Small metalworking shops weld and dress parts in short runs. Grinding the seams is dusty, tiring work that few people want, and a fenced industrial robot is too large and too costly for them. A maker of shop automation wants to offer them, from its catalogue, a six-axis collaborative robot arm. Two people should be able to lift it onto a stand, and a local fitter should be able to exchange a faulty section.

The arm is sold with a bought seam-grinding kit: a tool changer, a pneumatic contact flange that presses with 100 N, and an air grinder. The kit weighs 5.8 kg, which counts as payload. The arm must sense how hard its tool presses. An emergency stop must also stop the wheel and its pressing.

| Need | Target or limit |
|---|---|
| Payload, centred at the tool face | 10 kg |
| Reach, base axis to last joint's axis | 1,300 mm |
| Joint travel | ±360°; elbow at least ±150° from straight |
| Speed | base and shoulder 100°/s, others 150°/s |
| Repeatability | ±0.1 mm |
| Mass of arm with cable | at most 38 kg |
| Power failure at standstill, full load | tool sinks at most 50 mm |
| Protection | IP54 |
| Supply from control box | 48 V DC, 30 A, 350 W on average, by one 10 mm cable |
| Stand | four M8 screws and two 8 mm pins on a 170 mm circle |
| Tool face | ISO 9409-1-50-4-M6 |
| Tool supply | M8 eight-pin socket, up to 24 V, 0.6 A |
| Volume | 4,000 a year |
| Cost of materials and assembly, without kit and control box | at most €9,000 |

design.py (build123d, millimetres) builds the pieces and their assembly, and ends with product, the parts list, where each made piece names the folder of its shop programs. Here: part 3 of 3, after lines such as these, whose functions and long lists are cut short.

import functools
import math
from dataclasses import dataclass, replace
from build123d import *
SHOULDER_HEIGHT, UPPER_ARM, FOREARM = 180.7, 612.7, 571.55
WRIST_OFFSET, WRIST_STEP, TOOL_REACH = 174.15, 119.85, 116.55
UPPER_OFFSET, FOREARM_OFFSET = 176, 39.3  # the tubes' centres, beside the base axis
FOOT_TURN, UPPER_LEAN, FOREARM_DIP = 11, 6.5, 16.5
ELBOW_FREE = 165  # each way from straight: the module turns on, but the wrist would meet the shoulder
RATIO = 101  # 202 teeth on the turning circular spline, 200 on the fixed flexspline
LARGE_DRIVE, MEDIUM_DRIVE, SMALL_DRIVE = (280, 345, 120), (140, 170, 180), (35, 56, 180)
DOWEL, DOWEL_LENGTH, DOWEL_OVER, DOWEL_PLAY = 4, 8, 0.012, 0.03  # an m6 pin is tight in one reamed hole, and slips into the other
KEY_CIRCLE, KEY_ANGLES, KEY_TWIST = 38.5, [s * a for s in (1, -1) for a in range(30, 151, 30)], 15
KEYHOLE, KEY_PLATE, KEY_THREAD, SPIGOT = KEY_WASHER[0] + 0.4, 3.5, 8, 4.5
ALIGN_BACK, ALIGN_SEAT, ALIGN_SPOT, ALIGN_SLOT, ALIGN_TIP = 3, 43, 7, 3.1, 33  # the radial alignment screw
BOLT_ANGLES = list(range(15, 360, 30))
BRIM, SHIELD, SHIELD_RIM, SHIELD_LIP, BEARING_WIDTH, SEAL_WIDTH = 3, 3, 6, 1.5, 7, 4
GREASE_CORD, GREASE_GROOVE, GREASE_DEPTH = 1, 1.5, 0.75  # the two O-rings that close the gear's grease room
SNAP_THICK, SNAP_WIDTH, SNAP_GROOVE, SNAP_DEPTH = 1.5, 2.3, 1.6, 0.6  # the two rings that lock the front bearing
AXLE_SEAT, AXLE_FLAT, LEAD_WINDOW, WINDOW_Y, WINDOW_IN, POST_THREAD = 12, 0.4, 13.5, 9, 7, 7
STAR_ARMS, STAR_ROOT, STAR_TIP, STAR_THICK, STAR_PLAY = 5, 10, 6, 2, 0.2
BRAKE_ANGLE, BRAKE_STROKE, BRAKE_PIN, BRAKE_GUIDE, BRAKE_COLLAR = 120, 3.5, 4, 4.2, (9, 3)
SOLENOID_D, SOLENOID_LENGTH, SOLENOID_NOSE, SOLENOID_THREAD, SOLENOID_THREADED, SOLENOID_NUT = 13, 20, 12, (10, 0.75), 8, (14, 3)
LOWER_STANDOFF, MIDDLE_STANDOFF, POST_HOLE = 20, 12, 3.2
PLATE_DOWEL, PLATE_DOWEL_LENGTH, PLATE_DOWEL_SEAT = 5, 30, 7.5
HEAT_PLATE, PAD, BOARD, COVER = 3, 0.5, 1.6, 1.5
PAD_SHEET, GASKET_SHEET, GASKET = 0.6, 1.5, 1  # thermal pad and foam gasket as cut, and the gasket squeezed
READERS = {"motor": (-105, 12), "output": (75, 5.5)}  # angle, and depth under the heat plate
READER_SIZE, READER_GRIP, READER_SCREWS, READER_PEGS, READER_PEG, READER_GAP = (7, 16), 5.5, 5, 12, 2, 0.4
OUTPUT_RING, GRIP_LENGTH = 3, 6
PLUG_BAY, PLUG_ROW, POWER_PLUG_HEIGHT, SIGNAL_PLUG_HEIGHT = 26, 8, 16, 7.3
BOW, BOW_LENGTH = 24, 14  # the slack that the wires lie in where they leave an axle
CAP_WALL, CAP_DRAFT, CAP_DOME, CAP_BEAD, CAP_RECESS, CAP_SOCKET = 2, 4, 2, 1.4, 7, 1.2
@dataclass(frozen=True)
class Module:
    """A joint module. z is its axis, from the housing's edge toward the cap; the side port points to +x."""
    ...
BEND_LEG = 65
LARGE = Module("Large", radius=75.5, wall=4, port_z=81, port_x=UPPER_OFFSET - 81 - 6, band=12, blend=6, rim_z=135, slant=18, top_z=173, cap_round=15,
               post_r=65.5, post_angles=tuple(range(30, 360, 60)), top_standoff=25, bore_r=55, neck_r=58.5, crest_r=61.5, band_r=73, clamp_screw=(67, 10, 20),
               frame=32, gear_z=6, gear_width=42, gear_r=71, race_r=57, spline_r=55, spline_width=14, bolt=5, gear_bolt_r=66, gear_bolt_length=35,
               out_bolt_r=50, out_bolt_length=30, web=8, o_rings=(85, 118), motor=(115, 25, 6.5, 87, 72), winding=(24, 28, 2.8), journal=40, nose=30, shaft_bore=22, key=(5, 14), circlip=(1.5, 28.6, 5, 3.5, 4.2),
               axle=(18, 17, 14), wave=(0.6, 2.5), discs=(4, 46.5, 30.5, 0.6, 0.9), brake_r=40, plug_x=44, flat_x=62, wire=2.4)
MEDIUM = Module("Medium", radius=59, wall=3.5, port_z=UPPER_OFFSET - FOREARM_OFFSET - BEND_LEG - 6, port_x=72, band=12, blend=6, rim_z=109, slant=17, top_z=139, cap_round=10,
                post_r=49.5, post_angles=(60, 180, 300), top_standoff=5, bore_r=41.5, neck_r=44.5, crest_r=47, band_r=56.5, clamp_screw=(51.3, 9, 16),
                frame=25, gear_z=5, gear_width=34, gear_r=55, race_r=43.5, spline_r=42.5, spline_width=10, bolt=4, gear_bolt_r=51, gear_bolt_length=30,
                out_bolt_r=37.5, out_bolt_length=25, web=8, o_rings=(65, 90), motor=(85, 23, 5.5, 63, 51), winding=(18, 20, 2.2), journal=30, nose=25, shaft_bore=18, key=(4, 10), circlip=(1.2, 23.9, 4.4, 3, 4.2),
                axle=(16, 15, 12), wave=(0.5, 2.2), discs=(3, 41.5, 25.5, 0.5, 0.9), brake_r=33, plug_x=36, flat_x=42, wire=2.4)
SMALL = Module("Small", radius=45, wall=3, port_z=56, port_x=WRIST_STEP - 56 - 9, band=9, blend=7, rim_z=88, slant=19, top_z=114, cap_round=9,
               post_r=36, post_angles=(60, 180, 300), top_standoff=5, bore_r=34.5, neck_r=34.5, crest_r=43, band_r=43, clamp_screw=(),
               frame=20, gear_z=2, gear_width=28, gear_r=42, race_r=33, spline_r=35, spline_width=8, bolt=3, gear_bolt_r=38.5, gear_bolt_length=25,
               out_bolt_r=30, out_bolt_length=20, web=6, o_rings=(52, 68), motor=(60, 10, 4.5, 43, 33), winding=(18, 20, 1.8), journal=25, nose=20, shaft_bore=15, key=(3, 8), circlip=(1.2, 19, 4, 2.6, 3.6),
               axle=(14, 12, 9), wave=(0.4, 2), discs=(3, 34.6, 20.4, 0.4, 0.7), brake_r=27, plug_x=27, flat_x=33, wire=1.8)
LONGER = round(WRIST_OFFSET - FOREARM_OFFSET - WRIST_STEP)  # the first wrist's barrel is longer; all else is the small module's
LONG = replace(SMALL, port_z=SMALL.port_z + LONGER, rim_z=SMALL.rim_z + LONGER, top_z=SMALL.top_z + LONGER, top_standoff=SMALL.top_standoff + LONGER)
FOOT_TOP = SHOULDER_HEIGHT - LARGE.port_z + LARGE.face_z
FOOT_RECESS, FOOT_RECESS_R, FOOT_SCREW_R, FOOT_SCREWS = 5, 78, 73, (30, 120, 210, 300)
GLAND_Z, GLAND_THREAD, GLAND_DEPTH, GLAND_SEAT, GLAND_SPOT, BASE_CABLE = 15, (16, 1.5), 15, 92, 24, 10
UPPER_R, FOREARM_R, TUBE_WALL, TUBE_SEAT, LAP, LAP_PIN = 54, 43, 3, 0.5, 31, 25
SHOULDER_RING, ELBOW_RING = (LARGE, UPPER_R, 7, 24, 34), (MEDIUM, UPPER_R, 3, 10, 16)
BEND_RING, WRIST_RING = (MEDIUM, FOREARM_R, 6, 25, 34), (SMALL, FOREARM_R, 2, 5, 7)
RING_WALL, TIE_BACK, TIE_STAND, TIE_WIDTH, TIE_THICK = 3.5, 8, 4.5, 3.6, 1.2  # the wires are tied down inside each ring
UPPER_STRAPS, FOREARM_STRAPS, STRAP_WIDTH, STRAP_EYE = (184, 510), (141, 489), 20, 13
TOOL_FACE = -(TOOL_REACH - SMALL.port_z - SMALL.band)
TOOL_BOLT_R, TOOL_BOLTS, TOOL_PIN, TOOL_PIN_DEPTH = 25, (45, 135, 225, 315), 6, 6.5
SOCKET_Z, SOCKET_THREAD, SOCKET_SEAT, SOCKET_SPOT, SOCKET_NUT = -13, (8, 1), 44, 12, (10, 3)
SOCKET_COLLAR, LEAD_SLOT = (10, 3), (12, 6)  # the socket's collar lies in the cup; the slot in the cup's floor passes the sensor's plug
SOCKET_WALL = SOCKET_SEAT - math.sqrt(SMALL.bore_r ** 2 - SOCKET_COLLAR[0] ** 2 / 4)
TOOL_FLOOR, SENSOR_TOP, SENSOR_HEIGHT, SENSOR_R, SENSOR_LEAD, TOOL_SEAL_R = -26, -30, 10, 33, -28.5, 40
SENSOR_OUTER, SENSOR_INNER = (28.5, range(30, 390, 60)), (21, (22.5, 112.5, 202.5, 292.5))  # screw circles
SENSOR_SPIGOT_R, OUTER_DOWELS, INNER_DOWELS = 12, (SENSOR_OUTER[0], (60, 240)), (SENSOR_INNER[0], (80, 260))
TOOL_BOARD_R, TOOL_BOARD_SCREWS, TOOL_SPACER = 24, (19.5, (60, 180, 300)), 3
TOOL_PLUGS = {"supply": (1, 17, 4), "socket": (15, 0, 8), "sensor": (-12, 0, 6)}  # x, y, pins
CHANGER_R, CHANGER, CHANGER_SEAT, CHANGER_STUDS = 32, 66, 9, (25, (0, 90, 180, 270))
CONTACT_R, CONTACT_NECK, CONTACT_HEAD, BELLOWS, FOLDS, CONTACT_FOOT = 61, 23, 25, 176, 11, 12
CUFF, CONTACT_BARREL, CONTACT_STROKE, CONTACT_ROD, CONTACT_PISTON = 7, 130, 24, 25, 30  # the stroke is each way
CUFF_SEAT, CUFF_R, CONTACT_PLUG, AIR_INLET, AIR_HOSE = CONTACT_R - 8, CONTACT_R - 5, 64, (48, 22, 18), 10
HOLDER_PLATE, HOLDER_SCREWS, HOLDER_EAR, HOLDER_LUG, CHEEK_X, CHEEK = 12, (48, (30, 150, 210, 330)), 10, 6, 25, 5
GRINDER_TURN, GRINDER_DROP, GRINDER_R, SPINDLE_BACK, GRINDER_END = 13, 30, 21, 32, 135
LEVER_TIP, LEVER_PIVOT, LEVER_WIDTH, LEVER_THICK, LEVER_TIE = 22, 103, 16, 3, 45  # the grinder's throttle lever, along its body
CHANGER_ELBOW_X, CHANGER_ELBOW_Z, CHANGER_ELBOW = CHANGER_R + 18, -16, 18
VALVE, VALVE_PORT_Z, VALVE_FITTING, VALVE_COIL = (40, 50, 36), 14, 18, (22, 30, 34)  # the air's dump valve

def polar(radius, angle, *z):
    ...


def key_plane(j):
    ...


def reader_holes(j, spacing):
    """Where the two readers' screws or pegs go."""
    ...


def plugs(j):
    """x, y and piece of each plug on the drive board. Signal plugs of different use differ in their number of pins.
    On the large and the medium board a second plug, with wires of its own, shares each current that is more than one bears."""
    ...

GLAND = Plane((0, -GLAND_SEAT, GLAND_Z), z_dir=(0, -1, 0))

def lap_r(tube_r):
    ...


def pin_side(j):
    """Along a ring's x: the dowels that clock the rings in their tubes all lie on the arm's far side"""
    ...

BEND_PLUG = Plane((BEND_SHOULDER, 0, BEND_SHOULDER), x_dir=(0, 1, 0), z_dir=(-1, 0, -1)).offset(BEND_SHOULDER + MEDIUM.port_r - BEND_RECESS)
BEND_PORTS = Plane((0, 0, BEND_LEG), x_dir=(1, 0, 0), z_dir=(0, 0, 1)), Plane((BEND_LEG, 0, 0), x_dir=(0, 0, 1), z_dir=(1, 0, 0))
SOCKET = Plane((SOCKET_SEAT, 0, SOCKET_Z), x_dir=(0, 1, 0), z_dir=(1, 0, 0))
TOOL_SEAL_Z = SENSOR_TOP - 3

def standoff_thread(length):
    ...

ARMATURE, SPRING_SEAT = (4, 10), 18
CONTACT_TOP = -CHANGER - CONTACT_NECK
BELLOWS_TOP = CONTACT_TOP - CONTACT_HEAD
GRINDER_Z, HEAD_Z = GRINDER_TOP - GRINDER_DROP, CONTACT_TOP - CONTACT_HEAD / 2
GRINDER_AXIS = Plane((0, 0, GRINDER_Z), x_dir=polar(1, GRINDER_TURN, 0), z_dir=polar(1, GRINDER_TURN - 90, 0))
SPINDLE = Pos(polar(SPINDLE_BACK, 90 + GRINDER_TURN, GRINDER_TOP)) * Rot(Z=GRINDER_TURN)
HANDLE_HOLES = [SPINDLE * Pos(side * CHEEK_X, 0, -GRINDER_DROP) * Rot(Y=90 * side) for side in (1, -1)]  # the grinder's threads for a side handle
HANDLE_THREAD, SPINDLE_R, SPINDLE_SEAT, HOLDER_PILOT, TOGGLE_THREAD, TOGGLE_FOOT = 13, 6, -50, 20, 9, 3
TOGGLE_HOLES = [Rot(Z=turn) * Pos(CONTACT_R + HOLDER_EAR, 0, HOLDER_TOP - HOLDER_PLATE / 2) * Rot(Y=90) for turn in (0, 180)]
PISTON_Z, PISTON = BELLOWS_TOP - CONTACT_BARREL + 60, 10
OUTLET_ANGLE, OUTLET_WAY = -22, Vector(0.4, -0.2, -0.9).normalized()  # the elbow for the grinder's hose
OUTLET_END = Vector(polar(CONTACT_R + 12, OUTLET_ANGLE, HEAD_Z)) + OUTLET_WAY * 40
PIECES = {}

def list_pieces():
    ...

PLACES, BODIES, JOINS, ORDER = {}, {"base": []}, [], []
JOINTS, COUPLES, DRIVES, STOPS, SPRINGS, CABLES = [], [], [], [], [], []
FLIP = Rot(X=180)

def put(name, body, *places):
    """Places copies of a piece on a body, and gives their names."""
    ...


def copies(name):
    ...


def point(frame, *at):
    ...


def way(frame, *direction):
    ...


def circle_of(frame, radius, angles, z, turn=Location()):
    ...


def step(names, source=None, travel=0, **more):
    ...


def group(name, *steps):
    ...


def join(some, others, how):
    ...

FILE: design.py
@dataclass
class Station:
    """One module in its place: the frames and bodies of its housing and its output."""
    name: str
    size: Module
    frame: Location
    body: str
    out_frame: Location
    out_body: str
    housing: list = None
    flange: list = None


def build_module(m, housing_name, rated, peak, speed, housing_moves=False, travel=(-360, 360)):
    j, n, fixed, out = m.size, m.size.name, m.body, m.out_body
    spin, catch, slip = (f"{m.name} {part}" for part in ("rotor", "brake", "clutch"))
    at, out_at = (lambda z: m.frame * Pos(Z=z)), (lambda z: m.out_frame * Pos(Z=z))
    rear, front, far = way(m.frame, 0, 0, 1), way(m.frame, 0, 0, -1), j.top_z + 20
    m.housing = put(housing_name, fixed, m.frame)

    # Motor
    stator = put(f"{n} stator", fixed, at(j.stator_z))
    shaft, rotor, lock = put(f"{n} motor shaft", spin, m.frame), put(f"{n} rotor", spin, at(j.stator_z)), put(f"{n} rotor ring", spin, at(j.stator_z - 3))
    inner = put(f"{n} motor bearing inner ring", spin, at(j.front_bearing_z), at(j.rear_bearing_z))
    outer = put(f"{n} motor bearing outer ring", fixed, at(j.front_bearing_z), at(j.rear_bearing_z))
    shield, rear_seal = put(f"{n} motor shield", fixed, m.frame), put(f"{n} shield seal", fixed, at(j.shield_seal_z) * FLIP)
    snap_ring = lambda seat, body: step(put(f"{n} {seat} snap ring", body, at(j.front_bearing_z - SNAP_THICK)), front, far)
    rotor_set = group(f"{m.name} rotor set", step(shaft), step(rotor, front, far), step(lock, front, far), step(shield, front, far), step([inner[0], outer[0]], front, far),
                      snap_ring("shaft", spin), snap_ring("bore", fixed), step(rear_seal, front, far), step([inner[1], outer[1]], rear, 40),
                      step(put(f"{n} key", spin, m.frame * key_plane(j).location), way(m.frame, 1, 0, 0), 30))

    # Gear and output
    flexspline, spline, cam = put(f"{n} flexspline", fixed, m.frame), put(f"{n} circular spline", out, m.out_frame), put(f"{n} wave generator", spin, m.frame)
    gear = flexspline + spline + cam + put(f"{n} crossed roller outer ring", fixed, m.frame) + put(f"{n} crossed roller inner ring", out, m.out_frame)
    m.flange, axle = put(f"{n} output flange", out, m.out_frame), put(f"{n} wire axle", out, m.out_frame)
    front_seal, slide = put(f"Shaft seal {j.nose}", out, out_at(j.gear_z - 2 - SEAL_WIDTH)), put(f"{n} slide ring", fixed, m.frame)
    flange_set = group(f"{m.name} flange set", step(m.flange), step(front_seal, rear, 20), step(axle, rear, 30),
                       step(put(f"{n} flange O-ring", out, out_at(j.gear_z - GREASE_DEPTH / 2)), rear, far))

    # Brake, encoders and board
    brake = m.frame * Pos(polar(j.brake_r, BRAKE_ANGLE, j.plate_z + HEAT_PLATE))
    solenoid, pin, spring = put("Brake solenoid", fixed, brake), put("Brake pin", catch, brake), put("Brake spring", fixed, brake)
    washers, star = put(f"{n} friction washer", spin, at(j.clutch_z), at(j.star_z + STAR_THICK)), put(f"{n} brake star", slip, at(j.star_z))
    discs = put(f"{n} disc spring", spin, *[at(j.discs_z + k * j.discs[3]) for k in range(j.discs[0])])
    clutch = [washers[0], *star, washers[1], *discs, *put(f"{n} motor encoder ring", spin, at(j.motor_ring_z)), *put(f"{n} circlip", spin, at(j.clutch_end))]
    output_ring, bushes = put(f"{n} output encoder ring", out, out_at(j.output_ring_z)), put(f"{n} wire bush", out, out_at(j.axle_end), out_at(j.hub_z) * FLIP)
    readers = [name for use, (angle, _) in READERS.items() for name in put(f"{use.title()} encoder reader", fixed, *circle_of(m.frame, j.reader_r, [angle], j.plate_z))]
    dowels = put("Plate dowel", fixed, *circle_of(m.frame, j.post_r, j.dowel_angles, j.rear_z - PLATE_DOWEL_SEAT))
    plate, axle_outer = put(f"{n} heat plate", fixed, at(j.plate_z)), put(f"{n} axle bearing outer ring", fixed, at(j.plate_z - 0.8))
    plate_set = group(f"{m.name} plate set", step(plate), step(axle_outer + put(f"{n} axle bearing inner ring", out, out_at(j.plate_z - 0.8)), front, 10),
                      step(solenoid + pin + spring, rear, 30), step(put("Solenoid nut", fixed, brake * Pos(Z=-HEAT_PLATE) * FLIP), front, 30), step(readers, front, 30),
                      step(put("Screw M2x8", fixed, *[m.frame * Pos(x, y, j.plate_z - READER_GRIP) * FLIP for x, y in reader_holes(j, READER_SCREWS)]), front, 30))
    board, sockets = put(f"{n} drive board", fixed, at(j.board_z)), []
    for use, (x, y, plug) in plugs(j).items():
        if use not in (("axle power", "axle bus") if out == "flange" else ("axle tool",)):  # only the last wrist feeds the tool
            sockets += put(plug, fixed, m.frame * Pos(x, y, j.board_z + BOARD))
    board_set, cover = group(f"{m.name} board set", step(board), step(sockets, rear, 10)), put(f"{n} cover plate", fixed, at(j.cover_z))
    grip = put("Tool wire grip" if out == "flange" else f"{n} wire grip", fixed, at(j.cover_z + COVER))
    standoffs = lambda length, z: step(put(f"Standoff {length}", fixed, *circle_of(m.frame, j.post_r, j.post_angles, z)), rear, far)

    whole = group(f"{m.name} module", step(m.housing), step(dowels, rear, far), step(stator + put(f"{n} windings", fixed, at(j.stator_z)), front, far),
                  step(put(f"{n} wave spring", fixed, at(j.rear_bearing_z + BEARING_WIDTH)), front, far), step(rotor_set, front, far),
                  step(put(f"{n} shield O-ring", fixed, at(j.seat_z + GREASE_DEPTH / 2)), front, far), step(gear, front, far),
                  step(put(f"Screw M{j.bolt}x{j.gear_bolt_length}", fixed, *circle_of(m.frame, j.gear_bolt_r, BOLT_ANGLES, j.ring_z, FLIP)), front, 70),
                  step(put(f"{n} circlip", spin, at(j.cam_z - j.circlip[0])), front, 20), step(slide, front, 20), step(flange_set, front, far),
                  step(put(f"Screw M{j.bolt}x{j.out_bolt_length}", out, *circle_of(m.out_frame, j.out_bolt_r, BOLT_ANGLES, j.gear_z - j.web, FLIP)), front, 50),
                  *[step([name], rear, far) for name in clutch + output_ring], standoffs(LOWER_STANDOFF, j.rear_z), step(plate_set, rear, far),
                  step(put(f"{n} thermal pad", fixed, at(j.board_z - (PAD + PAD_SHEET) / 2)), rear, far),
                  step(put("Washer M3", fixed, *circle_of(m.frame, j.post_r, j.post_angles, j.board_z - PAD)), rear, far), step(board_set, rear, far), standoffs(MIDDLE_STANDOFF, j.board_z + BOARD),
                  step(bushes[:1], rear, 30), step(cover, rear, far), step(grip, rear, 30), step(bushes[1:], front, 20), standoffs(j.top_standoff, j.cover_z + COVER),
                  *([] if j.clamped else [coupling_screws(m.frame * j.port.location, fixed)]))
    for some, other in ((stator, m.housing), (rotor + lock, shaft), (output_ring, axle)):
        join(some, other, "glue")
    for some, other in ((inner, shaft), (shield + dowels, m.housing), (rear_seal, shield), (front_seal + axle, m.flange), (axle_outer, plate),
                        (bushes, axle), (grip, cover)):
        join(some, other, "press")
    join(sockets, board, "solder")

    hinge = {"type": "hinge", "at": point(m.frame, 0, 0, j.port_z), "axis": rear}
    JOINTS.append({"name": m.name, "on": out if housing_moves else fixed, "moves": fixed if housing_moves else out, **hinge, "range": list(travel)})
    JOINTS.append({"name": spin, "on": fixed, "moves": spin, **hinge})
    JOINTS.append({"name": slip, "on": spin, "moves": slip, **hinge, "at": point(m.frame, 0, 0, j.star_z + STAR_THICK / 2), "holds_by": washers[1:] + star})
    JOINTS.append({"name": catch, "type": "slide", "on": fixed, "moves": catch, "at": brake.position, "axis": front, "range": [0, BRAKE_STROKE]})
    COUPLES.append({"follows": spin, "drive": m.name, "ratio": -RATIO if housing_moves else RATIO, "between": cam + (flexspline if housing_moves else spline), "unit": True})
    DRIVES.append({"joint": m.name, "by": stator + rotor, "rated": rated, "peak": peak, "speed": speed, "brake": True})
    STOPS.extend({"joint": catch, "at": end, "between": pin + solenoid} for end in (0, BRAKE_STROKE))
    SPRINGS.append({"copy": spring[0], "from": [fixed, point(brake, 0, 0, SPRING_SEAT)], "to": [catch, point(brake, 0, 0, ARMATURE[1])]})
    return whole


def coupling_screws(port, body):
    return step(put("Coupling screw", body, *circle_of(port, KEY_CIRCLE, KEY_ANGLES, KEY_PLATE)), way(port, 0, 0, 1), 20)


def flat_ring(j, port, body, seats):
    ring = put(f"{j.name} flat ring", body, port * Pos(Z=-j.face_z))
    join(ring, seats, "press")
    return step(ring, in_place="opened")


def clamp_on(unit, source, j, port, body, flanges):
    """Sets a unit into the teeth, closes the clamp round both flanges and stretches the band over it."""
    x, seat, length = j.clamp_screw
    halves = port, port * Rot(Z=180)
    clamps = put(f"{j.name} half clamp", body, *halves)
    screws = put(f"Screw M{j.bolt}x{length}", body, *[half * Pos(x, seat) * Rot(X=-90) for half in halves])
    join(clamps, flanges, "clamp")
    ORDER.extend([step(unit, source, 30), *[step([name], way(half, 0, 1, 0), j.radius) for name, half in zip(clamps + screws, halves * 2)], flat_ring(j, port, body, [])])


def twist_on(unit, port, body, flange):
    """Passes a unit's screw heads through the keyholes and twists it home; the alignment screw locks it there."""
    axis = way(port, 0, 0, 1)
    ORDER.extend([step(unit, -axis, 30, turn={"at": port.position, "axis": axis, "angle": KEY_TWIST}),
                  step(put("Screw M3x10", body, port * Pos(ALIGN_SEAT, 0, -ALIGN_BACK) * Rot(Y=90)), way(port, 1, 0, 0), 30), flat_ring(SMALL, port, body, flange)])


def tie_place(sizes, ring):
    return ring * Rot(Z=90 + 90 * pin_side(sizes[0])) * Pos(Z=sizes[-1] + LAP - TIE_BACK)


def build_arm(name, body, radius, start, rings, straps):
    """A tube with its bonded and pinned end rings and its hose straps; start is the frame on the joint's axis, z along the tube."""
    along, (first, sizes, place), (last, end_sizes, end) = way(start, 0, 0, 1), *rings
    tube = put(f"{name} tube", body, place * Pos(Z=sizes[-1]))
    ends, steps = put(f"{first} end ring", body, place) + put(f"{last} end ring", body, end), [step(tube)]
    for z, side in zip(straps, (-1, 1)):
        liner = put(f"{name} strap liner", body, start * Pos(Z=z))
        join(liner, tube, "clamp")
        steps.append(step(liner + put(f"{name} strap band", body, start * Pos(Z=z)), along * side, 80))
    for ring, size, frame, side in zip(ends, (sizes, end_sizes), (place, end), (-1, 1)):
        pin_place = frame * Pos(Z=size[-1] + LAP_PIN) * Rot(Y=90 * pin_side(size[0])) * Pos(Z=radius - DOWEL_LENGTH - 0.1)
        pin, tie = put("Dowel", body, pin_place), put(f"{name} wire tie", body, tie_place(size, frame))
        join(pin, [ring] + tube, "press")
        join(tie, [ring], "glue")
        steps += [step([ring], along * side, 40), step(pin, way(pin_place, 0, 0, 1), 20), step(tie, path=[way(pin_place, 0, 0, 20), along * side * 80])]
    join(ends, tube, "glue")
    return group(f"{name} tube set", *steps), ends


def build_tool_end(frame):
    up, body, board_z = way(frame, 0, 0, 1), "flange", TOOL_FLOOR + TOOL_SPACER
    flange, case = put("Tool flange", body, frame), put("Tool body", body, frame)
    hub_pins = put("Dowel", body, *circle_of(frame, *INNER_DOWELS, SENSOR_TOP - SENSOR_HEIGHT - DOWEL_LENGTH / 2))
    rim_pins = put("Dowel", body, *circle_of(frame, *OUTER_DOWELS, SENSOR_TOP - DOWEL_LENGTH / 2))
    join(hub_pins, flange, "press")
    join(rim_pins, case, "press")
    sensor_set = group("sensor set", step(flange), step(hub_pins, up, 20), step(put("Force sensor", body, frame * Pos(Z=SENSOR_TOP - SENSOR_HEIGHT)), up, 20),
                       step(put("Screw M4x10", body, *circle_of(frame, *SENSOR_INNER, SENSOR_TOP - 6)), up, 30))
    board = put("Tool board", body, frame * Pos(Z=board_z))
    sockets = [name for x, y, pins in TOOL_PLUGS.values() for name in put(f"Signal plug {pins}", body, frame * Pos(x, y, board_z + BOARD))]
    join(sockets, board, "solder")
    board_set = group("tool board set", step(board), step(sockets, up, 10))
    return group("tool end", step(case), step(rim_pins, -up, 20), step(put("Tool O-ring", body, frame * Pos(Z=TOOL_SEAL_Z)), -up, 10), step(sensor_set, -up, 20),
                 step(put("Screw M4x10", body, *circle_of(frame, *SENSOR_OUTER, TOOL_FLOOR)), up, 50),
                 step(put("Tool socket", body, frame * SOCKET.location), path=[way(frame, -22, 0, 0), up * 40]), step(put("Socket nut", body, frame * SOCKET.location), way(frame, 1, 0, 0), 20),
                 step(put("Board spacer", body, *circle_of(frame, *TOOL_BOARD_SCREWS, TOOL_FLOOR)), up, 40), step(board_set, up, 40),
                 step(put("Screw M3x8", body, *circle_of(frame, *TOOL_BOARD_SCREWS, board_z + BOARD)), up, 40), coupling_screws(frame, body))


def fit_grinding_kit(face):
    up, body, slide = way(face, 0, 0, 1), "flange", "contact slide"
    unit = lambda carrier, frame, *names: [copy for name in names for copy in put(name, carrier, frame)]
    head, bellows, *fittings = unit(body, face, *[f"Contact flange {part}" for part in ("head", "bellows", "fittings", "plug", "silencers")])
    rod, bands = unit(slide, face, "Contact flange slide"), put("Contact flange band", body, face * Pos(Z=BELLOWS_TOP - CUFF + 1))
    bands += put("Contact flange band", slide, face * Pos(Z=BELLOWS_TOP - BELLOWS))
    holder, wheel = unit(slide, face, "Grinder holder"), put("Grinder wheel", "wheel", face * SPINDLE)
    grinder = unit(slide, face, "Grinder head") + unit(slide, face * GRINDER_AXIS.location, "Grinder body", "Grinder lever", "Grinder inlet", "Grinder inlet nut")
    changer, pin = unit(body, face, "Tool changer"), put("Tool pin", body, face * Pos(TOOL_BOLT_R, 0, -6))
    blanks = put("Tool changer plug", body, *[face * Pos(Z=CHANGER_ELBOW_Z) * Rot(Y=turn) * Pos(-CHANGER_ELBOW_X, 0, CHANGER_ELBOW) for turn in (0, 180)])
    tie = put("Grinder tie", slide, face * GRINDER_AXIS.location * Pos(Z=LEVER_TIE))
    join(pin, changer, "press")
    join(tie, grinder[1:3], "tie")
    ORDER.extend([step(group("changer set", step(changer + blanks), step(pin, up, 10)), -up, 20), step(put("Screw M6x16", body, *circle_of(face, TOOL_BOLT_R, TOOL_BOLTS, -CHANGER_SEAT, FLIP)), -up, 100),
                  step([head, bellows, *fittings, *rod, *bands], -up, 30),
                  *[step(put("Nut M5", body, place), path=[-up * 7, way(place, 60, 0, 0)]) for place in circle_of(face, *CHANGER_STUDS, -CHANGER - 10, FLIP)]])
    screws = [step(put("Screw M6x16", slide, face * place * Pos(Z=CHEEK)), way(face * place, 0, 0, 1), 50) for place in HANDLE_HOLES]
    ORDER.append(step(group("grinder set", step(holder), step(grinder + wheel, -up, 50), *screws, step(tie, in_place="tied")), -up, 20))
    for turn, hole in zip((0, 180), TOGGLE_HOLES):
        for name, place in (("Grinder holder toggles", Rot(Z=turn)), ("Screw M4x10", hole * Pos(Z=TOGGLE_FOOT))):
            ORDER.append(step(put(name, slide, face * place), way(face * hole, 0, 0, 1), 25))
    JOINTS.append({"name": "contact stroke", "type": "slide", "on": body, "moves": slide, "at": point(face, 0, 0, PISTON_Z), "axis": -up, "range": [-CONTACT_STROKE, CONTACT_STROKE]})
    JOINTS.append({"name": "wheel", "type": "hinge", "on": slide, "moves": "wheel", "at": point(face * SPINDLE, 0, 0, SPINDLE_SEAT - 10), "axis": -up})
    DRIVES.append({"joint": "contact stroke", "by": [head] + rod, "rated": 100, "peak": 100, "speed": 200})
    DRIVES.append({"joint": "wheel", "by": grinder[:1] + wheel, "rated": 0.3, "peak": 0.6, "speed": 72000})
    STOPS.extend({"joint": "contact stroke", "at": end, "between": rod + [head]} for end in (-CONTACT_STROKE, CONTACT_STROKE))
    SPRINGS.append({"copy": bellows, "from": [body, point(face, 0, 0, BELLOWS_TOP)], "to": [slide, point(face, 0, 0, BELLOWS_TOP - BELLOWS)]})  # it stretches with the stroke


def fit_cap(m):
    j, rear = m.size, way(m.frame, 0, 0, 1)
    cap = put(f"{j.name} cap", m.body, m.frame * Pos(Z=LONGER if j is LONG else 0))
    gasket = put(f"{j.name} cap gasket", m.body, m.frame * j.rim().location)
    join(gasket, m.housing, "glue")
    ORDER.extend([step(gasket, rear, 50), step(cap, rear, 60),
                  step(put(f"Screw M3x{CAP_WALL + standoff_thread(j.top_standoff) - 1}", m.body, *circle_of(m.frame, j.post_r, j.post_angles, j.boss_z + CAP_WALL)), rear, 30)])


# ======== Wiring
def lead(d, colour, corners):
    """A wire along straight runs between corners (body, point), bent at over three diameters' radius."""
    runs = [b[1] - a[1] for a, b in zip(corners, corners[1:])]
    through = [[*corners[0], runs[0].normalized()]]
    for (body, corner), before, after in zip(corners[1:], runs, runs[1:]):
        back = 3.1 * d * math.tan(math.radians(before.get_angle(after)) / 2)
        before, after = before.normalized(), after.normalized()
        bend = [[body, corner - before * back, before], [body, corner + after * back, after]] if back > 1 else [[body, corner, (before + after).normalized()]]
        through += [place for place in bend if (place[1] - through[-1][1]).length > 0.5]
    if (corners[-1][1] - through[-1][1]).length < 0.5:
        through.pop()
    CABLES.append({"d": d, "finish": f"{colour} plastic", "through": through + [[*corners[-1], runs[-1].normalized()]]})


def on(frame, body, *places):
    return [(body, point(frame, *place)) for place in places]


def plug_end(m, use, d, dy=0):
    """The top of a plug, and the height at which its wire arches over."""
    x, y, plug = plugs(m.size)[use]
    top = m.size.board_z + BOARD
    return (x, y + dy, top + (SIGNAL_PLUG_HEIGHT if "Signal" in plug else POWER_PLUG_HEIGHT)), top + POWER_PLUG_HEIGHT + 3.1 * d + 0.6

def through_axle(m, use, d, pin, lane):
    """From a plug over the cover plate, and down the wire axle to the output's face."""
    j, ((x, y, z), arch) = m.size, plug_end(m, f"axle {use}", d, pin)
    return on(m.frame, m.body, (x, y, z), (x, y, arch - lane[0]), (*lane, arch - lane[0]), (*lane, j.axle_end - 2)) + \
        on(m.out_frame, m.out_body, *[(lane[0], -lane[1], j.hub_z + along) for along in (GRIP_LENGTH + 10, -0.5)])


def past_board(m, use, d, pin, across):
    """From a plug over the board's edge."""
    (x, y, z), arch = plug_end(m, f"port {use}", d, pin)
    return [(x, y, z), (x, y, arch), (m.size.drop_x, across, arch)]


def through_port(m, use, d, pin, lane):
    """From a plug out of the side port, toward a tube."""
    j, across = m.size, abreast(lane)
    return on(m.frame, m.body, *past_board(m, use, d, pin, across), (j.drop_x, across, j.port_z), (j.port_x - 5, across, j.port_z))


def through_bow(m, use, d, pin, lane):
    """From the axle of the joint at the port, in a slack bow across the port's room, to a plug."""
    j, across = m.size, abreast(lane)
    x, side, low, high = j.drop_x - 1.6 - lane[1], lane[0] - BOW, j.port_z + lane[0], j.port_z + BOW_LENGTH - lane[0]
    return on(m.frame, m.body, (x, lane[1], low), (x, side, low), (x, side, high), (x, across, high + 4), *past_board(m, use, d, pin, across)[::-1])


def through_tie(sizes, ring, body, across):
    """Along an end ring's wall, from the coupling toward the tube."""
    return on(tie_place(sizes, ring), body, *[(lap_r(sizes[1]) - RING_WALL - TIE_STAND, across * pin_side(sizes[0]), z) for z in (-10, 10)])


def axle_wires(j):
    return trunk(LARGE if j is LARGE else SMALL)


def trunk(j):
    """Use, diameter, colour, place on the plug and place in the bundle, for each wire from board to board: single, fine-stranded wires in slippery FEP."""
    pitch, wires = j.wire + 0.4, []
    for k, use in enumerate(("power", "power 2")[:1 + j.clamped]):
        wires += [(use, j.wire, "red", 2.5, (-k * pitch, pitch)), (use, j.wire, "black", -2.5, (-k * pitch, 0))]
    return wires + [("bus", 2, "white", 0, (-pitch if j.clamped else 0, -pitch))]


def tool_wires():
    """The same from the last wrist to the tool board, on one plug at each end."""
    return [("tool", d, colour, pin, lane) for (_, _, colour, _, lane), d, pin in zip(trunk(SMALL), (1, 1, 2), (-1.9, -0.6, 1.3))]


def abreast(lane):
    """A wire's place where the bundle lies flat."""
    return lane[1] + 2 * lane[0]


def wire_module(m):
    j, d = m.size, m.size.wire
    here = lambda *places: on(m.frame, m.body, *places)
    for layer, use in enumerate(("motor", "motor 2")[:1 + j.clamped]):
        drop, level = j.drop_x - layer * d, j.window_z + layer * d
        for k, colour in zip((-1, 0, 1), ("blue", "green", "yellow")):
            (x, y, z), arch = plug_end(m, use, d, 3.5 * k)
            lane = WINDOW_Y + k * d
            lead(d, colour, here((math.sqrt((j.motor[0] / 2 - j.winding[2]) ** 2 - lane ** 2), lane, level), (drop, lane, level), (drop, lane, arch), (x, y, arch), (x, y, z)))
    for use, side, past in (("motor", 1, -21), ("output", -1, -14)):
        start, low = point(Rot(Z=READERS[use][0]), j.reader_r, side * READER_SIZE[1] / 2), j.plate_z - 3
        (x, y, z), _ = plug_end(m, f"{use} encoder", 1)
        lead(1, "grey", here((start.X, start.Y, low), (j.flat_x + 2, past, low), (j.flat_x + 2, past, z + 5), (x, y, z + 5), (x, y, z)))
    coil_x, coil_y, high = polar(j.brake_r, BRAKE_ANGLE, j.plate_z + HEAT_PLATE + SOLENOID_LENGTH - 2)
    for dy, colour in ((0.6, "red"), (-0.6, "black")):
        (x, y, z), _ = plug_end(m, "brake", 1, dy)
        lead(1, colour, here((coil_x + SOLENOID_D / 2, coil_y + dy, high), (x, y, high), (x, y, z)))


def hose(d, finish, *runs):
    """A free-hanging cable or hose; each run is a frame, a body and its places (x, y, z), or (x, y, z, direction)."""
    CABLES.append({"d": d, "finish": finish, "through": [[body, point(frame, *p[:3]), *[way(frame, *direction).normalized() for direction in p[3:]]]
                                                         for frame, body, *places in runs for p in places]})


def build_robot():
    """Places every copy, from the foot outward; gives the tool point."""
    list_pieces()
    x, y, z = Vector(1, 0, 0), Vector(0, 1, 0), Vector(0, 0, 1)
    upper, fore = z.rotate(Axis.Y, UPPER_LEAN), x.rotate(Axis.Y, FOREARM_DIP)
    frame = lambda origin, axis, side, back=0: Plane(origin - axis * back, x_dir=side, z_dir=axis).location
    base = z * SHOULDER_HEIGHT
    shoulder = base + y * UPPER_OFFSET
    elbow = shoulder + upper * UPPER_ARM
    corner = elbow - y * (UPPER_OFFSET - FOREARM_OFFSET)
    wrist_1 = corner + fore * FOREARM
    wrist_2 = wrist_1 + y * (WRIST_OFFSET - FOREARM_OFFSET)
    wrist_3 = wrist_2 + x * WRIST_STEP
    foot, bend = Rot(Z=FOOT_TURN), frame(corner, y, fore)
    j1, j2, j3, j4, j5, j6 = modules = [
        Station(name, size, frame(centre, cap, port, size.port_z), body, frame(centre, cap, key, size.port_z), out_body) for name, size, centre, cap, port, body, key, out_body in (
            ("base", LARGE, base, z, y, "shoulder", way(foot, 1, 0, 0), "base"),
            ("shoulder", LARGE, shoulder, y, upper, "upper arm", z, "shoulder"),
            ("elbow", MEDIUM, elbow, y, -upper, "upper arm", fore, "forearm"),
            ("wrist 1", LONG, wrist_1, -y, -fore, "forearm", -x, "wrist 1"),
            ("wrist 2", SMALL, wrist_2, -x, -y, "wrist 1", z, "wrist 2"),
            ("wrist 3", SMALL, wrist_3, z, -x, "wrist 2", x, "flange"))]
    port = lambda m: m.frame * m.size.port.location
    mate = lambda place, j: place * Pos(Z=-j.face_z)
    bend_ports, tool = [bend * plane.location for plane in BEND_PORTS], j6.out_frame * Pos(Z=SMALL.face_z)
    face, upper_start, fore_start, gland = tool * Pos(Z=TOOL_FACE), frame(shoulder, upper, y), frame(corner, fore, y), foot * GLAND.location
    arm_plug, bent = frame(Vector(120, -250, 18), x, z), 90 + FOREARM_DIP - UPPER_LEAN

    stand, elbow_bend = put("Foot", "base", foot), put("Elbow bend", "forearm", bend)
    ORDER.append(step(group("foot set", step(stand), step(put("Cable gland", "base", gland), way(gland, 0, 0, 1), 20), step(put("Foot cover", "base", foot * Pos(Z=FOOT_RECESS - COVER)), -z, 10),
                            step(put("Screw M3x8", "base", *circle_of(foot, FOOT_SCREW_R, FOOT_SCREWS, FOOT_RECESS - COVER, FLIP)), -z, 20))))
    clamp_on(build_module(j1, "Large housing", *LARGE_DRIVE, True), z, LARGE, foot * Pos(Z=FOOT_TOP), "base", stand + j1.flange)
    clamp_on(build_module(j2, "Large housing", *LARGE_DRIVE, True), y, LARGE, port(j1), "shoulder", j1.housing + j2.flange)
    shoulder_ring, elbow_ring = (SHOULDER_RING, mate(port(j2), LARGE)), (ELBOW_RING, mate(port(j3), MEDIUM))
    bend_ring, wrist_ring = (BEND_RING, mate(bend_ports[1], MEDIUM)), (WRIST_RING, mate(port(j4), SMALL))
    arm, ends = build_arm("Upper", "upper arm", UPPER_R, upper_start, (("Shoulder", *shoulder_ring), ("Elbow", *elbow_ring)), UPPER_STRAPS)
    clamp_on(arm, upper, LARGE, port(j2), "upper arm", j2.housing + ends[:1])
    clamp_on(build_module(j3, "Medium housing", *MEDIUM_DRIVE, travel=(-ELBOW_FREE - bent, ELBOW_FREE - bent)), upper, MEDIUM, port(j3), "upper arm", j3.housing + ends[1:])
    bend_plug = bend * BEND_PLUG.location
    bend_set = group("bend set", step(elbow_bend), step(put("Screw M4x6", "forearm", bend_plug), way(bend_plug, 0, 0, 1), 20))
    clamp_on(bend_set, -y, MEDIUM, bend_ports[0], "forearm", elbow_bend + j3.flange)
    # The forearm's hose eyes lie on top, out of the gap between the tubes
    arm, ends = build_arm("Forearm", "forearm", FOREARM_R, fore_start * Rot(Z=90), (("Bend", *bend_ring), ("Wrist", *wrist_ring)), FOREARM_STRAPS)
    clamp_on(arm, fore, MEDIUM, bend_ports[1], "forearm", elbow_bend + ends[:1])
    twist_on(build_module(j4, "Long wrist housing", *SMALL_DRIVE), port(j4), "forearm", ends[1:])
    twist_on(build_module(j5, "Small housing", *SMALL_DRIVE), port(j5), "wrist 1", j4.flange)
    twist_on(build_module(j6, "Small housing", *SMALL_DRIVE), port(j6), "wrist 2", j5.flange)
    twist_on(build_tool_end(tool), tool, "flange", j6.flange)
    for m in modules:
        wire_module(m)
        fit_cap(m)
    fit_grinding_kit(face)
    valve, stop_plug = Pos(-100, -330), frame(Vector(60, -330, 7.5), x, z)
    ORDER.append(step(put("Arm plug", "base", arm_plug) + put("Dump valve", "base", valve) + put("Stop plug", "base", stop_plug), z, 40))

    hose(BASE_CABLE, "black rubber", (arm_plug, "base", (0, 0, 0, (0, 0, -1))), (gland, "base", (0, 0, 35, (0, 0, -1)), (0, 0, -GLAND_DEPTH, (0, 0, -1))))
    for use, d, colour, pin, lane in trunk(LARGE):
        wire, level, across = (use, d, pin, lane), GLAND_Z + lane[1], abreast(lane) + LARGE.wire + 0.4
        bow = [(-lane[1], 70 - lane[1] / 2), (BOW - lane[1], 45 - lane[1] / 2), (BOW - lane[1], level), (GLAND_DEPTH - GLAND_SEAT, level)]
        lead(d, colour, through_axle(j1, *wire) + on(foot, "base", *[(lane[0], *place) for place in bow]))
        lead(d, colour, through_axle(j2, *wire) + through_bow(j1, *wire))
        lead(d, colour, through_port(j2, *wire) + through_tie(*shoulder_ring, "upper arm", across) + (through_port(j3, *wire) + through_tie(*elbow_ring, "upper arm", across))[::-1])
    for use, d, colour, pin, lane in trunk(SMALL):
        wire, bow = (use, d, pin, lane), [(0, 45), (-BOW / 2, 25), (-BOW / 2, 0), (BEND_LEG, 0)]
        lead(d, colour, through_axle(j3, *wire) + on(bend, "forearm", *[(u, -lane[1], v) for u, v in bow]) + through_tie(*bend_ring, "forearm", -lane[1]) +
             (through_port(j4, *wire) + through_tie(*wrist_ring, "forearm", lane[1]))[::-1])
        lead(d, colour, through_axle(j4, *wire) + through_bow(j5, *wire))
        lead(d, colour, through_axle(j5, *wire) + through_bow(j6, *wire))

    # The tool board takes under 0.5 A, by a plug with a fuse of its own. Its lead lies half round the cup, so that it is plugged with the tool end held 80 mm off
    (supply_x, supply_y, _), (socket_x, *_), (sensor_x, *_) = TOOL_PLUGS.values()
    plug_top = TOOL_FLOOR + TOOL_SPACER + BOARD + SIGNAL_PLUG_HEIGHT
    for use, d, colour, pin, lane in tool_wires():
        low, high, r = plug_top - 0.5 - pin, plug_top + 7, BOW + pin
        loop = [(0, -lane[1], low), (0, -r, low), (-r, -r / 2, high), (-r, supply_y + pin, high), (supply_x, supply_y + pin, high), (supply_x, supply_y + pin, plug_top)]
        lead(d, colour, through_axle(j6, use, d, pin, lane) + on(tool, "flange", *loop))
    arch, socket_back = plug_top + 4, SOCKET_SEAT - SOCKET_WALL - SOCKET_COLLAR[1]
    lead(1, "grey", on(tool, "flange", (socket_x, 0, plug_top), (socket_x, 0, arch), (22, 0, arch), (27, 0, SOCKET_Z), (socket_back, 0, SOCKET_Z)))
    lead(1, "grey", on(tool, "flange", (sensor_x, 0, plug_top), (sensor_x, 0, arch), (SENSOR_LEAD, 0, arch), (SENSOR_LEAD, 0, SENSOR_TOP)))

    # The grinding kit's lines, outside: air, signal cable and earth, with loops at shoulder, elbow and wrist.
    # Their slack is for the grinding job; the joints' whole range is that of the bare arm
    ahead, down = (0, 0, 1), (0, 0, -1)
    ties = lambda place, across, *stations: [place * Plane(at, x_dir=Vector(across).cross(Vector(along)), z_dir=along).location for at, along in stations]
    base_ties = ties(Location(), x, ((-160, -110, 25), (-0.2, 1, 0.25)), ((-175, 60, 75), (0.1, 1, 0.35)))
    wrist_ties = [tie * Rot(Z=90) for tie in ties(face, y, ((-50, -30, 222), (1, 0.4, 0.6)), ((15, -5, 246), (1, 0.3, -0.1)), ((72, 10, 208), (0.5, 0.15, -1)), ((88, 22, 75), (-0.05, 0, -1)))]
    ORDER.append(step(put("Hose tie", "base", *base_ties) + put("Hose tie", "wrist 2", *wrist_ties), in_place="tied"))
    hose(5, "grey rubber", (stop_plug, "base", (0, 0, 0, down)), (valve, "base", (VALVE_COIL[0] / 2, 0, VALVE[2] + VALVE_COIL[2] / 2, (-1, 0, 0))))
    outlet = (valve, "base", (0, VALVE[1] / 2 + VALVE_FITTING, VALVE_PORT_Z, (0, 1, 0)))
    for d, finish, a, b, end in ((AIR_HOSE, "#e4e4d4 plastic", 0, 4, [(64, 22, -30), (*AIR_INLET[:2], CONTACT_TOP + AIR_INLET[2], down)]),
                                 (5, "black rubber", 3, -4, [(118, 8, -10), (CONTACT_R + CONTACT_PLUG + 8, 0, HEAD_Z + 19, down)]),
                                 (4, "#1d6b45 plastic", -3, -4, [(84, 20, -40), (56, 6, CONTACT_TOP, down)])):
        eye, fore_eye = UPPER_R + STRAP_EYE + a, FOREARM_R + STRAP_EYE + a
        start = outlet if d == AIR_HOSE else (Location(), "base", (-110 + 2 * b, -230 + 2 * a, 6))
        hose(d, finish, start, *[(tie, "base", (a, b, 0, ahead)) for tie in base_ties], (Location(), "base", (-125 + 2 * b, 270, 150 + 2 * a)),
             (upper_start, "upper arm", (eye + 45, b - 20, 70), *[(eye, b, at + side, ahead) for at in UPPER_STRAPS for side in (-12, 12)], (eye + 32, b, UPPER_ARM - 30),
              (eye + 10, b + 10, UPPER_ARM + 85 + a), (-30, b + 60, UPPER_ARM + 110 + a)),
             (fore_start, "forearm", (30 - b, fore_eye + 16, 60 - b), *[(-b, fore_eye, at + side, ahead) for at in FOREARM_STRAPS for side in (-12, 12)], (45 + a - b, fore_eye + 19 + b, FOREARM - 16)),
             *[(tie, "wrist 2", (a, b, 0, ahead)) for tie in wrist_ties], (face, "flange", *end))
    # The grinder's hose bows forward, with the slack for the contact flange's whole stroke
    hose(AIR_HOSE, "#b4e060 plastic", (face, "flange", (*OUTLET_END, OUTLET_WAY), (97, -68, -182)), (face, "contact slide", (72, -127, -213), (53, -141, -255)),
         (face * GRINDER_AXIS.location, "contact slide", (24, 24, GRINDER_END, (0, -1, 0))))
    hose(5, "black rubber", (tool, "flange", (SOCKET_SEAT + 7, 0, SOCKET_Z, (1, 0, 0)), (80, 0, SOCKET_Z - 27, down)), (face, "flange", (CHANGER_R + 23, 0, -16, (-1, 0, 0))))
    return face.position


if __name__ == "__main__":
    tool_point = build_robot()
    assembly = Compound(children=[
        *copies("Large housing"),  # Large housing
        *copies("Large cap"),  # Large cap
        *copies("Large cap gasket"),  # Large cap gasket
        *copies("Large flat ring"),  # Large flat ring
        *copies("Large slide ring"),  # Large slide ring
        *copies("Large output flange"),  # Large output flange
        *copies("Large wire axle"),  # Large wire axle
        *copies("Large motor shaft"),  # Large motor shaft
        *copies("Large rotor ring"),  # Large rotor ring
        *copies("Large motor shield"),  # Large motor shield
        *copies("Large brake star"),  # Large brake star
        *copies("Large friction washer"),  # Large friction washer
        *copies("Large heat plate"),  # Large heat plate
        *copies("Large thermal pad"),  # Large thermal pad
        *copies("Large drive board"),  # Large drive board
        *copies("Large cover plate"),  # Large cover plate
        *copies("Large half clamp"),  # Large half clamp
        *copies("Large flexspline"),  # Large flexspline
        *copies("Large circular spline"),  # Large circular spline
        *copies("Large wave generator"),  # Large wave generator
        *copies("Large crossed roller outer ring"),  # Large crossed roller outer ring
        *copies("Large crossed roller inner ring"),  # Large crossed roller inner ring
        *copies("Large stator"),  # Large stator
        *copies("Large windings"),  # Large windings
        *copies("Large rotor"),  # Large rotor
        *copies("Large motor bearing inner ring"),  # Large motor bearing inner ring
        *copies("Large motor bearing outer ring"),  # Large motor bearing outer ring
        *copies("Large axle bearing inner ring"),  # Large axle bearing inner ring
        *copies("Large axle bearing outer ring"),  # Large axle bearing outer ring
        *copies("Large wave spring"),  # Large wave spring
        *copies("Large disc spring"),  # Large disc spring
        *copies("Large shaft snap ring"),  # Large shaft snap ring
        *copies("Large bore snap ring"),  # Large bore snap ring
        *copies("Large shield seal"),  # Large shield seal
        *copies("Large flange O-ring"),  # Large flange O-ring
        *copies("Large shield O-ring"),  # Large shield O-ring
        *copies("Large key"),  # Large key
        *copies("Large circlip"),  # Large circlip
        *copies("Large motor encoder ring"),  # Large motor encoder ring
        *copies("Large output encoder ring"),  # Large output encoder ring
        *copies("Large wire bush"),  # Large wire bush
        *copies("Large wire grip"),  # Large wire grip
        *copies("Medium housing"),  # Medium housing
        *copies("Medium cap"),  # Medium cap
        *copies("Medium cap gasket"),  # Medium cap gasket
        *copies("Medium flat ring"),  # Medium flat ring
        *copies("Medium slide ring"),  # Medium slide ring
        *copies("Medium output flange"),  # Medium output flange
        *copies("Medium wire axle"),  # Medium wire axle
        *copies("Medium motor shaft"),  # Medium motor shaft
        *copies("Medium rotor ring"),  # Medium rotor ring
        *copies("Medium motor shield"),  # Medium motor shield
        *copies("Medium brake star"),  # Medium brake star
        *copies("Medium friction washer"),  # Medium friction washer
        *copies("Medium heat plate"),  # Medium heat plate
        *copies("Medium thermal pad"),  # Medium thermal pad
        *copies("Medium drive board"),  # Medium drive board
        *copies("Medium cover plate"),  # Medium cover plate
        *copies("Medium half clamp"),  # Medium half clamp
        *copies("Medium flexspline"),  # Medium flexspline
        *copies("Medium circular spline"),  # Medium circular spline
        *copies("Medium wave generator"),  # Medium wave generator
        *copies("Medium crossed roller outer ring"),  # Medium crossed roller outer ring
        *copies("Medium crossed roller inner ring"),  # Medium crossed roller inner ring
        *copies("Medium stator"),  # Medium stator
        *copies("Medium windings"),  # Medium windings
        *copies("Medium rotor"),  # Medium rotor
        *copies("Medium motor bearing inner ring"),  # Medium motor bearing inner ring
        *copies("Medium motor bearing outer ring"),  # Medium motor bearing outer ring
        *copies("Medium axle bearing inner ring"),  # Medium axle bearing inner ring
        *copies("Medium axle bearing outer ring"),  # Medium axle bearing outer ring
        *copies("Medium wave spring"),  # Medium wave spring
        *copies("Medium disc spring"),  # Medium disc spring
        *copies("Medium shaft snap ring"),  # Medium shaft snap ring
        *copies("Medium bore snap ring"),  # Medium bore snap ring
        *copies("Medium shield seal"),  # Medium shield seal
        *copies("Medium flange O-ring"),  # Medium flange O-ring
        *copies("Medium shield O-ring"),  # Medium shield O-ring
        *copies("Medium key"),  # Medium key
        *copies("Medium circlip"),  # Medium circlip
        *copies("Medium motor encoder ring"),  # Medium motor encoder ring
        *copies("Medium output encoder ring"),  # Medium output encoder ring
        *copies("Medium wire bush"),  # Medium wire bush
        *copies("Medium wire grip"),  # Medium wire grip
        *copies("Small housing"),  # Small housing
        *copies("Small cap"),  # Small cap
        *copies("Small cap gasket"),  # Small cap gasket
        *copies("Small flat ring"),  # Small flat ring
        *copies("Small slide ring"),  # Small slide ring
        *copies("Small output flange"),  # Small output flange
        *copies("Small wire axle"),  # Small wire axle
        *copies("Small motor shaft"),  # Small motor shaft
        *copies("Small rotor ring"),  # Small rotor ring
        *copies("Small motor shield"),  # Small motor shield
        *copies("Small brake star"),  # Small brake star
        *copies("Small friction washer"),  # Small friction washer
        *copies("Small heat plate"),  # Small heat plate
        *copies("Small thermal pad"),  # Small thermal pad
        *copies("Small drive board"),  # Small drive board
        *copies("Small cover plate"),  # Small cover plate
        *copies("Small flexspline"),  # Small flexspline
        *copies("Small circular spline"),  # Small circular spline
        *copies("Small wave generator"),  # Small wave generator
        *copies("Small crossed roller outer ring"),  # Small crossed roller outer ring
        *copies("Small crossed roller inner ring"),  # Small crossed roller inner ring
        *copies("Small stator"),  # Small stator
        *copies("Small windings"),  # Small windings
        *copies("Small rotor"),  # Small rotor
        *copies("Small motor bearing inner ring"),  # Small motor bearing inner ring
        *copies("Small motor bearing outer ring"),  # Small motor bearing outer ring
        *copies("Small axle bearing inner ring"),  # Small axle bearing inner ring
        *copies("Small axle bearing outer ring"),  # Small axle bearing outer ring
        *copies("Small wave spring"),  # Small wave spring
        *copies("Small disc spring"),  # Small disc spring
        *copies("Small shaft snap ring"),  # Small shaft snap ring
        *copies("Small bore snap ring"),  # Small bore snap ring
        *copies("Small shield seal"),  # Small shield seal
        *copies("Small flange O-ring"),  # Small flange O-ring
        *copies("Small shield O-ring"),  # Small shield O-ring
        *copies("Small key"),  # Small key
        *copies("Small circlip"),  # Small circlip
        *copies("Small motor encoder ring"),  # Small motor encoder ring
        *copies("Small output encoder ring"),  # Small output encoder ring
        *copies("Small wire bush"),  # Small wire bush
        *copies("Small wire grip"),  # Small wire grip
        *copies("Long wrist housing"),  # Long wrist housing
        *copies("Foot"),  # Foot
        *copies("Foot cover"),  # Foot cover
        *copies("Upper tube"),  # Upper tube
        *copies("Forearm tube"),  # Forearm tube
        *copies("Shoulder end ring"),  # Shoulder end ring
        *copies("Elbow end ring"),  # Elbow end ring
        *copies("Bend end ring"),  # Bend end ring
        *copies("Wrist end ring"),  # Wrist end ring
        *copies("Elbow bend"),  # Elbow bend
        *copies("Tool body"),  # Tool body
        *copies("Tool flange"),  # Tool flange
        *copies("Tool board"),  # Tool board
        *copies("Screw M2x8"),  # Screw M2x8
        *copies("Screw M3x5"),  # Screw M3x5
        *copies("Screw M3x8"),  # Screw M3x8
        *copies("Screw M3x10"),  # Screw M3x10
        *copies("Screw M3x20"),  # Screw M3x20
        *copies("Screw M3x25"),  # Screw M3x25
        *copies("Screw M4x6"),  # Screw M4x6
        *copies("Screw M4x10"),  # Screw M4x10
        *copies("Screw M4x16"),  # Screw M4x16
        *copies("Screw M4x25"),  # Screw M4x25
        *copies("Screw M4x30"),  # Screw M4x30
        *copies("Screw M5x20"),  # Screw M5x20
        *copies("Screw M5x30"),  # Screw M5x30
        *copies("Screw M5x35"),  # Screw M5x35
        *copies("Screw M6x16"),  # Screw M6x16
        *copies("Coupling screw"),  # Coupling screw
        *copies("Nut M5"),  # Nut M5
        *copies("Solenoid nut"),  # Solenoid nut
        *copies("Dowel"),  # Dowel
        *copies("Plate dowel"),  # Plate dowel
        *copies("Washer M3"),  # Washer M3
        *copies("Tool pin"),  # Tool pin
        *copies("Tool O-ring"),  # Tool O-ring
        *copies("Shaft seal 20"),  # Shaft seal 20
        *copies("Shaft seal 25"),  # Shaft seal 25
        *copies("Shaft seal 30"),  # Shaft seal 30
        *copies("Standoff 5"),  # Standoff 5
        *copies("Standoff 12"),  # Standoff 12
        *copies("Standoff 20"),  # Standoff 20
        *copies("Standoff 25"),  # Standoff 25
        *copies("Brake solenoid"),  # Brake solenoid
        *copies("Brake pin"),  # Brake pin
        *copies("Brake spring"),  # Brake spring
        *copies("Motor encoder reader"),  # Motor encoder reader
        *copies("Output encoder reader"),  # Output encoder reader
        *copies("Power plug"),  # Power plug
        *copies("Phase plug"),  # Phase plug
        *copies("Wrist plug"),  # Wrist plug
        *copies("Signal plug 2"),  # Signal plug 2
        *copies("Signal plug 3"),  # Signal plug 3
        *copies("Signal plug 4"),  # Signal plug 4
        *copies("Signal plug 5"),  # Signal plug 5
        *copies("Signal plug 6"),  # Signal plug 6
        *copies("Signal plug 8"),  # Signal plug 8
        *copies("Tool wire grip"),  # Tool wire grip
        *copies("Board spacer"),  # Board spacer
        *copies("Force sensor"),  # Force sensor
        *copies("Tool socket"),  # Tool socket
        *copies("Socket nut"),  # Socket nut
        *copies("Cable gland"),  # Cable gland
        *copies("Arm plug"),  # Arm plug
        *copies("Upper strap liner"),  # Upper strap liner
        *copies("Upper strap band"),  # Upper strap band
        *copies("Upper wire tie"),  # Upper wire tie
        *copies("Forearm strap liner"),  # Forearm strap liner
        *copies("Forearm strap band"),  # Forearm strap band
        *copies("Forearm wire tie"),  # Forearm wire tie
        *copies("Hose tie"),  # Hose tie
        *copies("Grinder tie"),  # Grinder tie
        *copies("Dump valve"),  # Dump valve
        *copies("Stop plug"),  # Stop plug
        *copies("Tool changer"),  # Tool changer
        *copies("Tool changer plug"),  # Tool changer plug
        *copies("Contact flange head"),  # Contact flange head
        *copies("Contact flange fittings"),  # Contact flange fittings
        *copies("Contact flange plug"),  # Contact flange plug
        *copies("Contact flange silencers"),  # Contact flange silencers
        *copies("Contact flange bellows"),  # Contact flange bellows
        *copies("Contact flange band"),  # Contact flange band
        *copies("Contact flange slide"),  # Contact flange slide
        *copies("Grinder holder"),  # Grinder holder
        *copies("Grinder holder toggles"),  # Grinder holder toggles
        *copies("Grinder head"),  # Grinder head
        *copies("Grinder wheel"),  # Grinder wheel
        *copies("Grinder body"),  # Grinder body
        *copies("Grinder lever"),  # Grinder lever
        *copies("Grinder inlet"),  # Grinder inlet
        *copies("Grinder inlet nut"),  # Grinder inlet nut
    ])
    product = {
        "name": "Six-axis collaborative robot arm, 1300 mm, 10 kg",
        "yearly": 4000,
        "pieces": {name: PIECES[name][0] for name in PLACES},
        "bodies": BODIES, "joins": JOINS, "joints": JOINTS, "couples": COUPLES, "drives": DRIVES, "stops": STOPS, "springs": SPRINGS, "order": ORDER,
        # Rails: 48 V, 30 A (36 A for a moment), from the control box, which holds the main fuse and, on the arm's side of its contactor, the absorber of braking energy;
        #   by Arm plug and gland, on two wire pairs as far as the elbow, each with a 15 A plug of its own (30 A for a moment), and one pair on. Each board has a surge clamp.
        #   The elbow's board fuses the wrists' thinner wires and 13 A plugs at 12 A, and the last wrist's board the tool's at 1 A.
        #   Each drive board makes 12 V, 0.6 A (gate drivers, brake) and 3.3 V, 0.1 A (controllers, bus, encoders); the tool board makes 0, 12 or 24 V, 0.6 A for the socket, and 3.3 V.
        # Motors: 29, 21 and 9 A at peak torque, and 36, 37 and 29 V of their own at full speed; each from its board's bridge by a phase plug (15 A) and a blue, a green and a yellow wire.
        #   The large and the medium motor have two such sets in parallel, one for each half of the winding: 14.5 and 10.5 A a plug at peak torque.
        # Brakes: the board's low-side switch, by the brake plug and a red and a black wire. Encoders: the two encoder plugs, by grey flat cables.
        # Force sensor and tool socket: the tool board, by grey flat cables. Bus: RS-485 on the white cable's twisted pair; its third core is the stop line.
        # Twist: only the cover plate's grip holds a joint's wires. They run free for 210 to 340 mm, through the axle and a bow that gives the length that a turn takes.
        # Stop: the pendant's button makes the drives halt the arm; half a second later at most, the control box's safety relay opens the stop line and the 48 V.
        #   On each board gate drivers and brake get their 12 V through two switches in series, one held on by the stop line and one by a second controller
        #   that watches bus and motor. Either stops the bridge and drops the brake pin, whatever a turning motor feeds back.
        #   The button also drops the box's 24 V safety output, which holds the dump valve open by Stop plug and the grey cable: the kit's air is shut off and vented,
        #   so that the wheel runs down and the contact flange stops pressing, whatever the kit's controller asks.
        # Grinding kit: all its air through the dump valve and the white hose, and on to the grinder by the green one; its valves by the black cable, from a controller of its own.
        "cables": CABLES,
        "tools": [{"on": "Tool flange-1", "at": tool_point, "payload_kg": 10}],  # the arm's rating; changer and grinding kit take up 5.8 kg of it
        "stands": False, "mounted": ["Foot-1"],
        "show": [{"move": {"shoulder": 1.5, "elbow": 7, "wrist 1": 8.5, "contact stroke": 12, "wheel": 720}, "seconds": 0.8},
                 {"move": {"base": -8, "shoulder": 20, "elbow": -19, "wrist 1": 1, "wrist 3": 8, "wheel": 2160}, "seconds": 1.2},
                 {"move": {"base": 8, "shoulder": 1.5, "elbow": 7, "wrist 1": 8.5, "wrist 3": -8, "wheel": 3600}, "seconds": 1.2},
                 {"move": {"base": 70, "shoulder": -12, "elbow": -10, "wrist 1": 10, "wrist 2": 45, "wrist 3": 75, "contact stroke": -15, "wheel": 4320}, "seconds": 1.5},
                 {"move": {"base": -30, "shoulder": 10, "elbow": -20, "wrist 1": -25, "wrist 2": -35, "wrist 3": -90}, "seconds": 2.2},
                 {"move": {"base": 0, "shoulder": 0, "elbow": 0, "wrist 1": 0, "wrist 2": 0, "wrist 3": 0, "contact stroke": 0}, "seconds": 1.3}],
        "spec": {"grams": 33500 + 750 + 5200,
                 "volts": 48, "watts": 350, "ip": 54, "mates": [["Foot-1", "PCD 170"], ["Tool flange-1", "PCD 50"]]},
    }
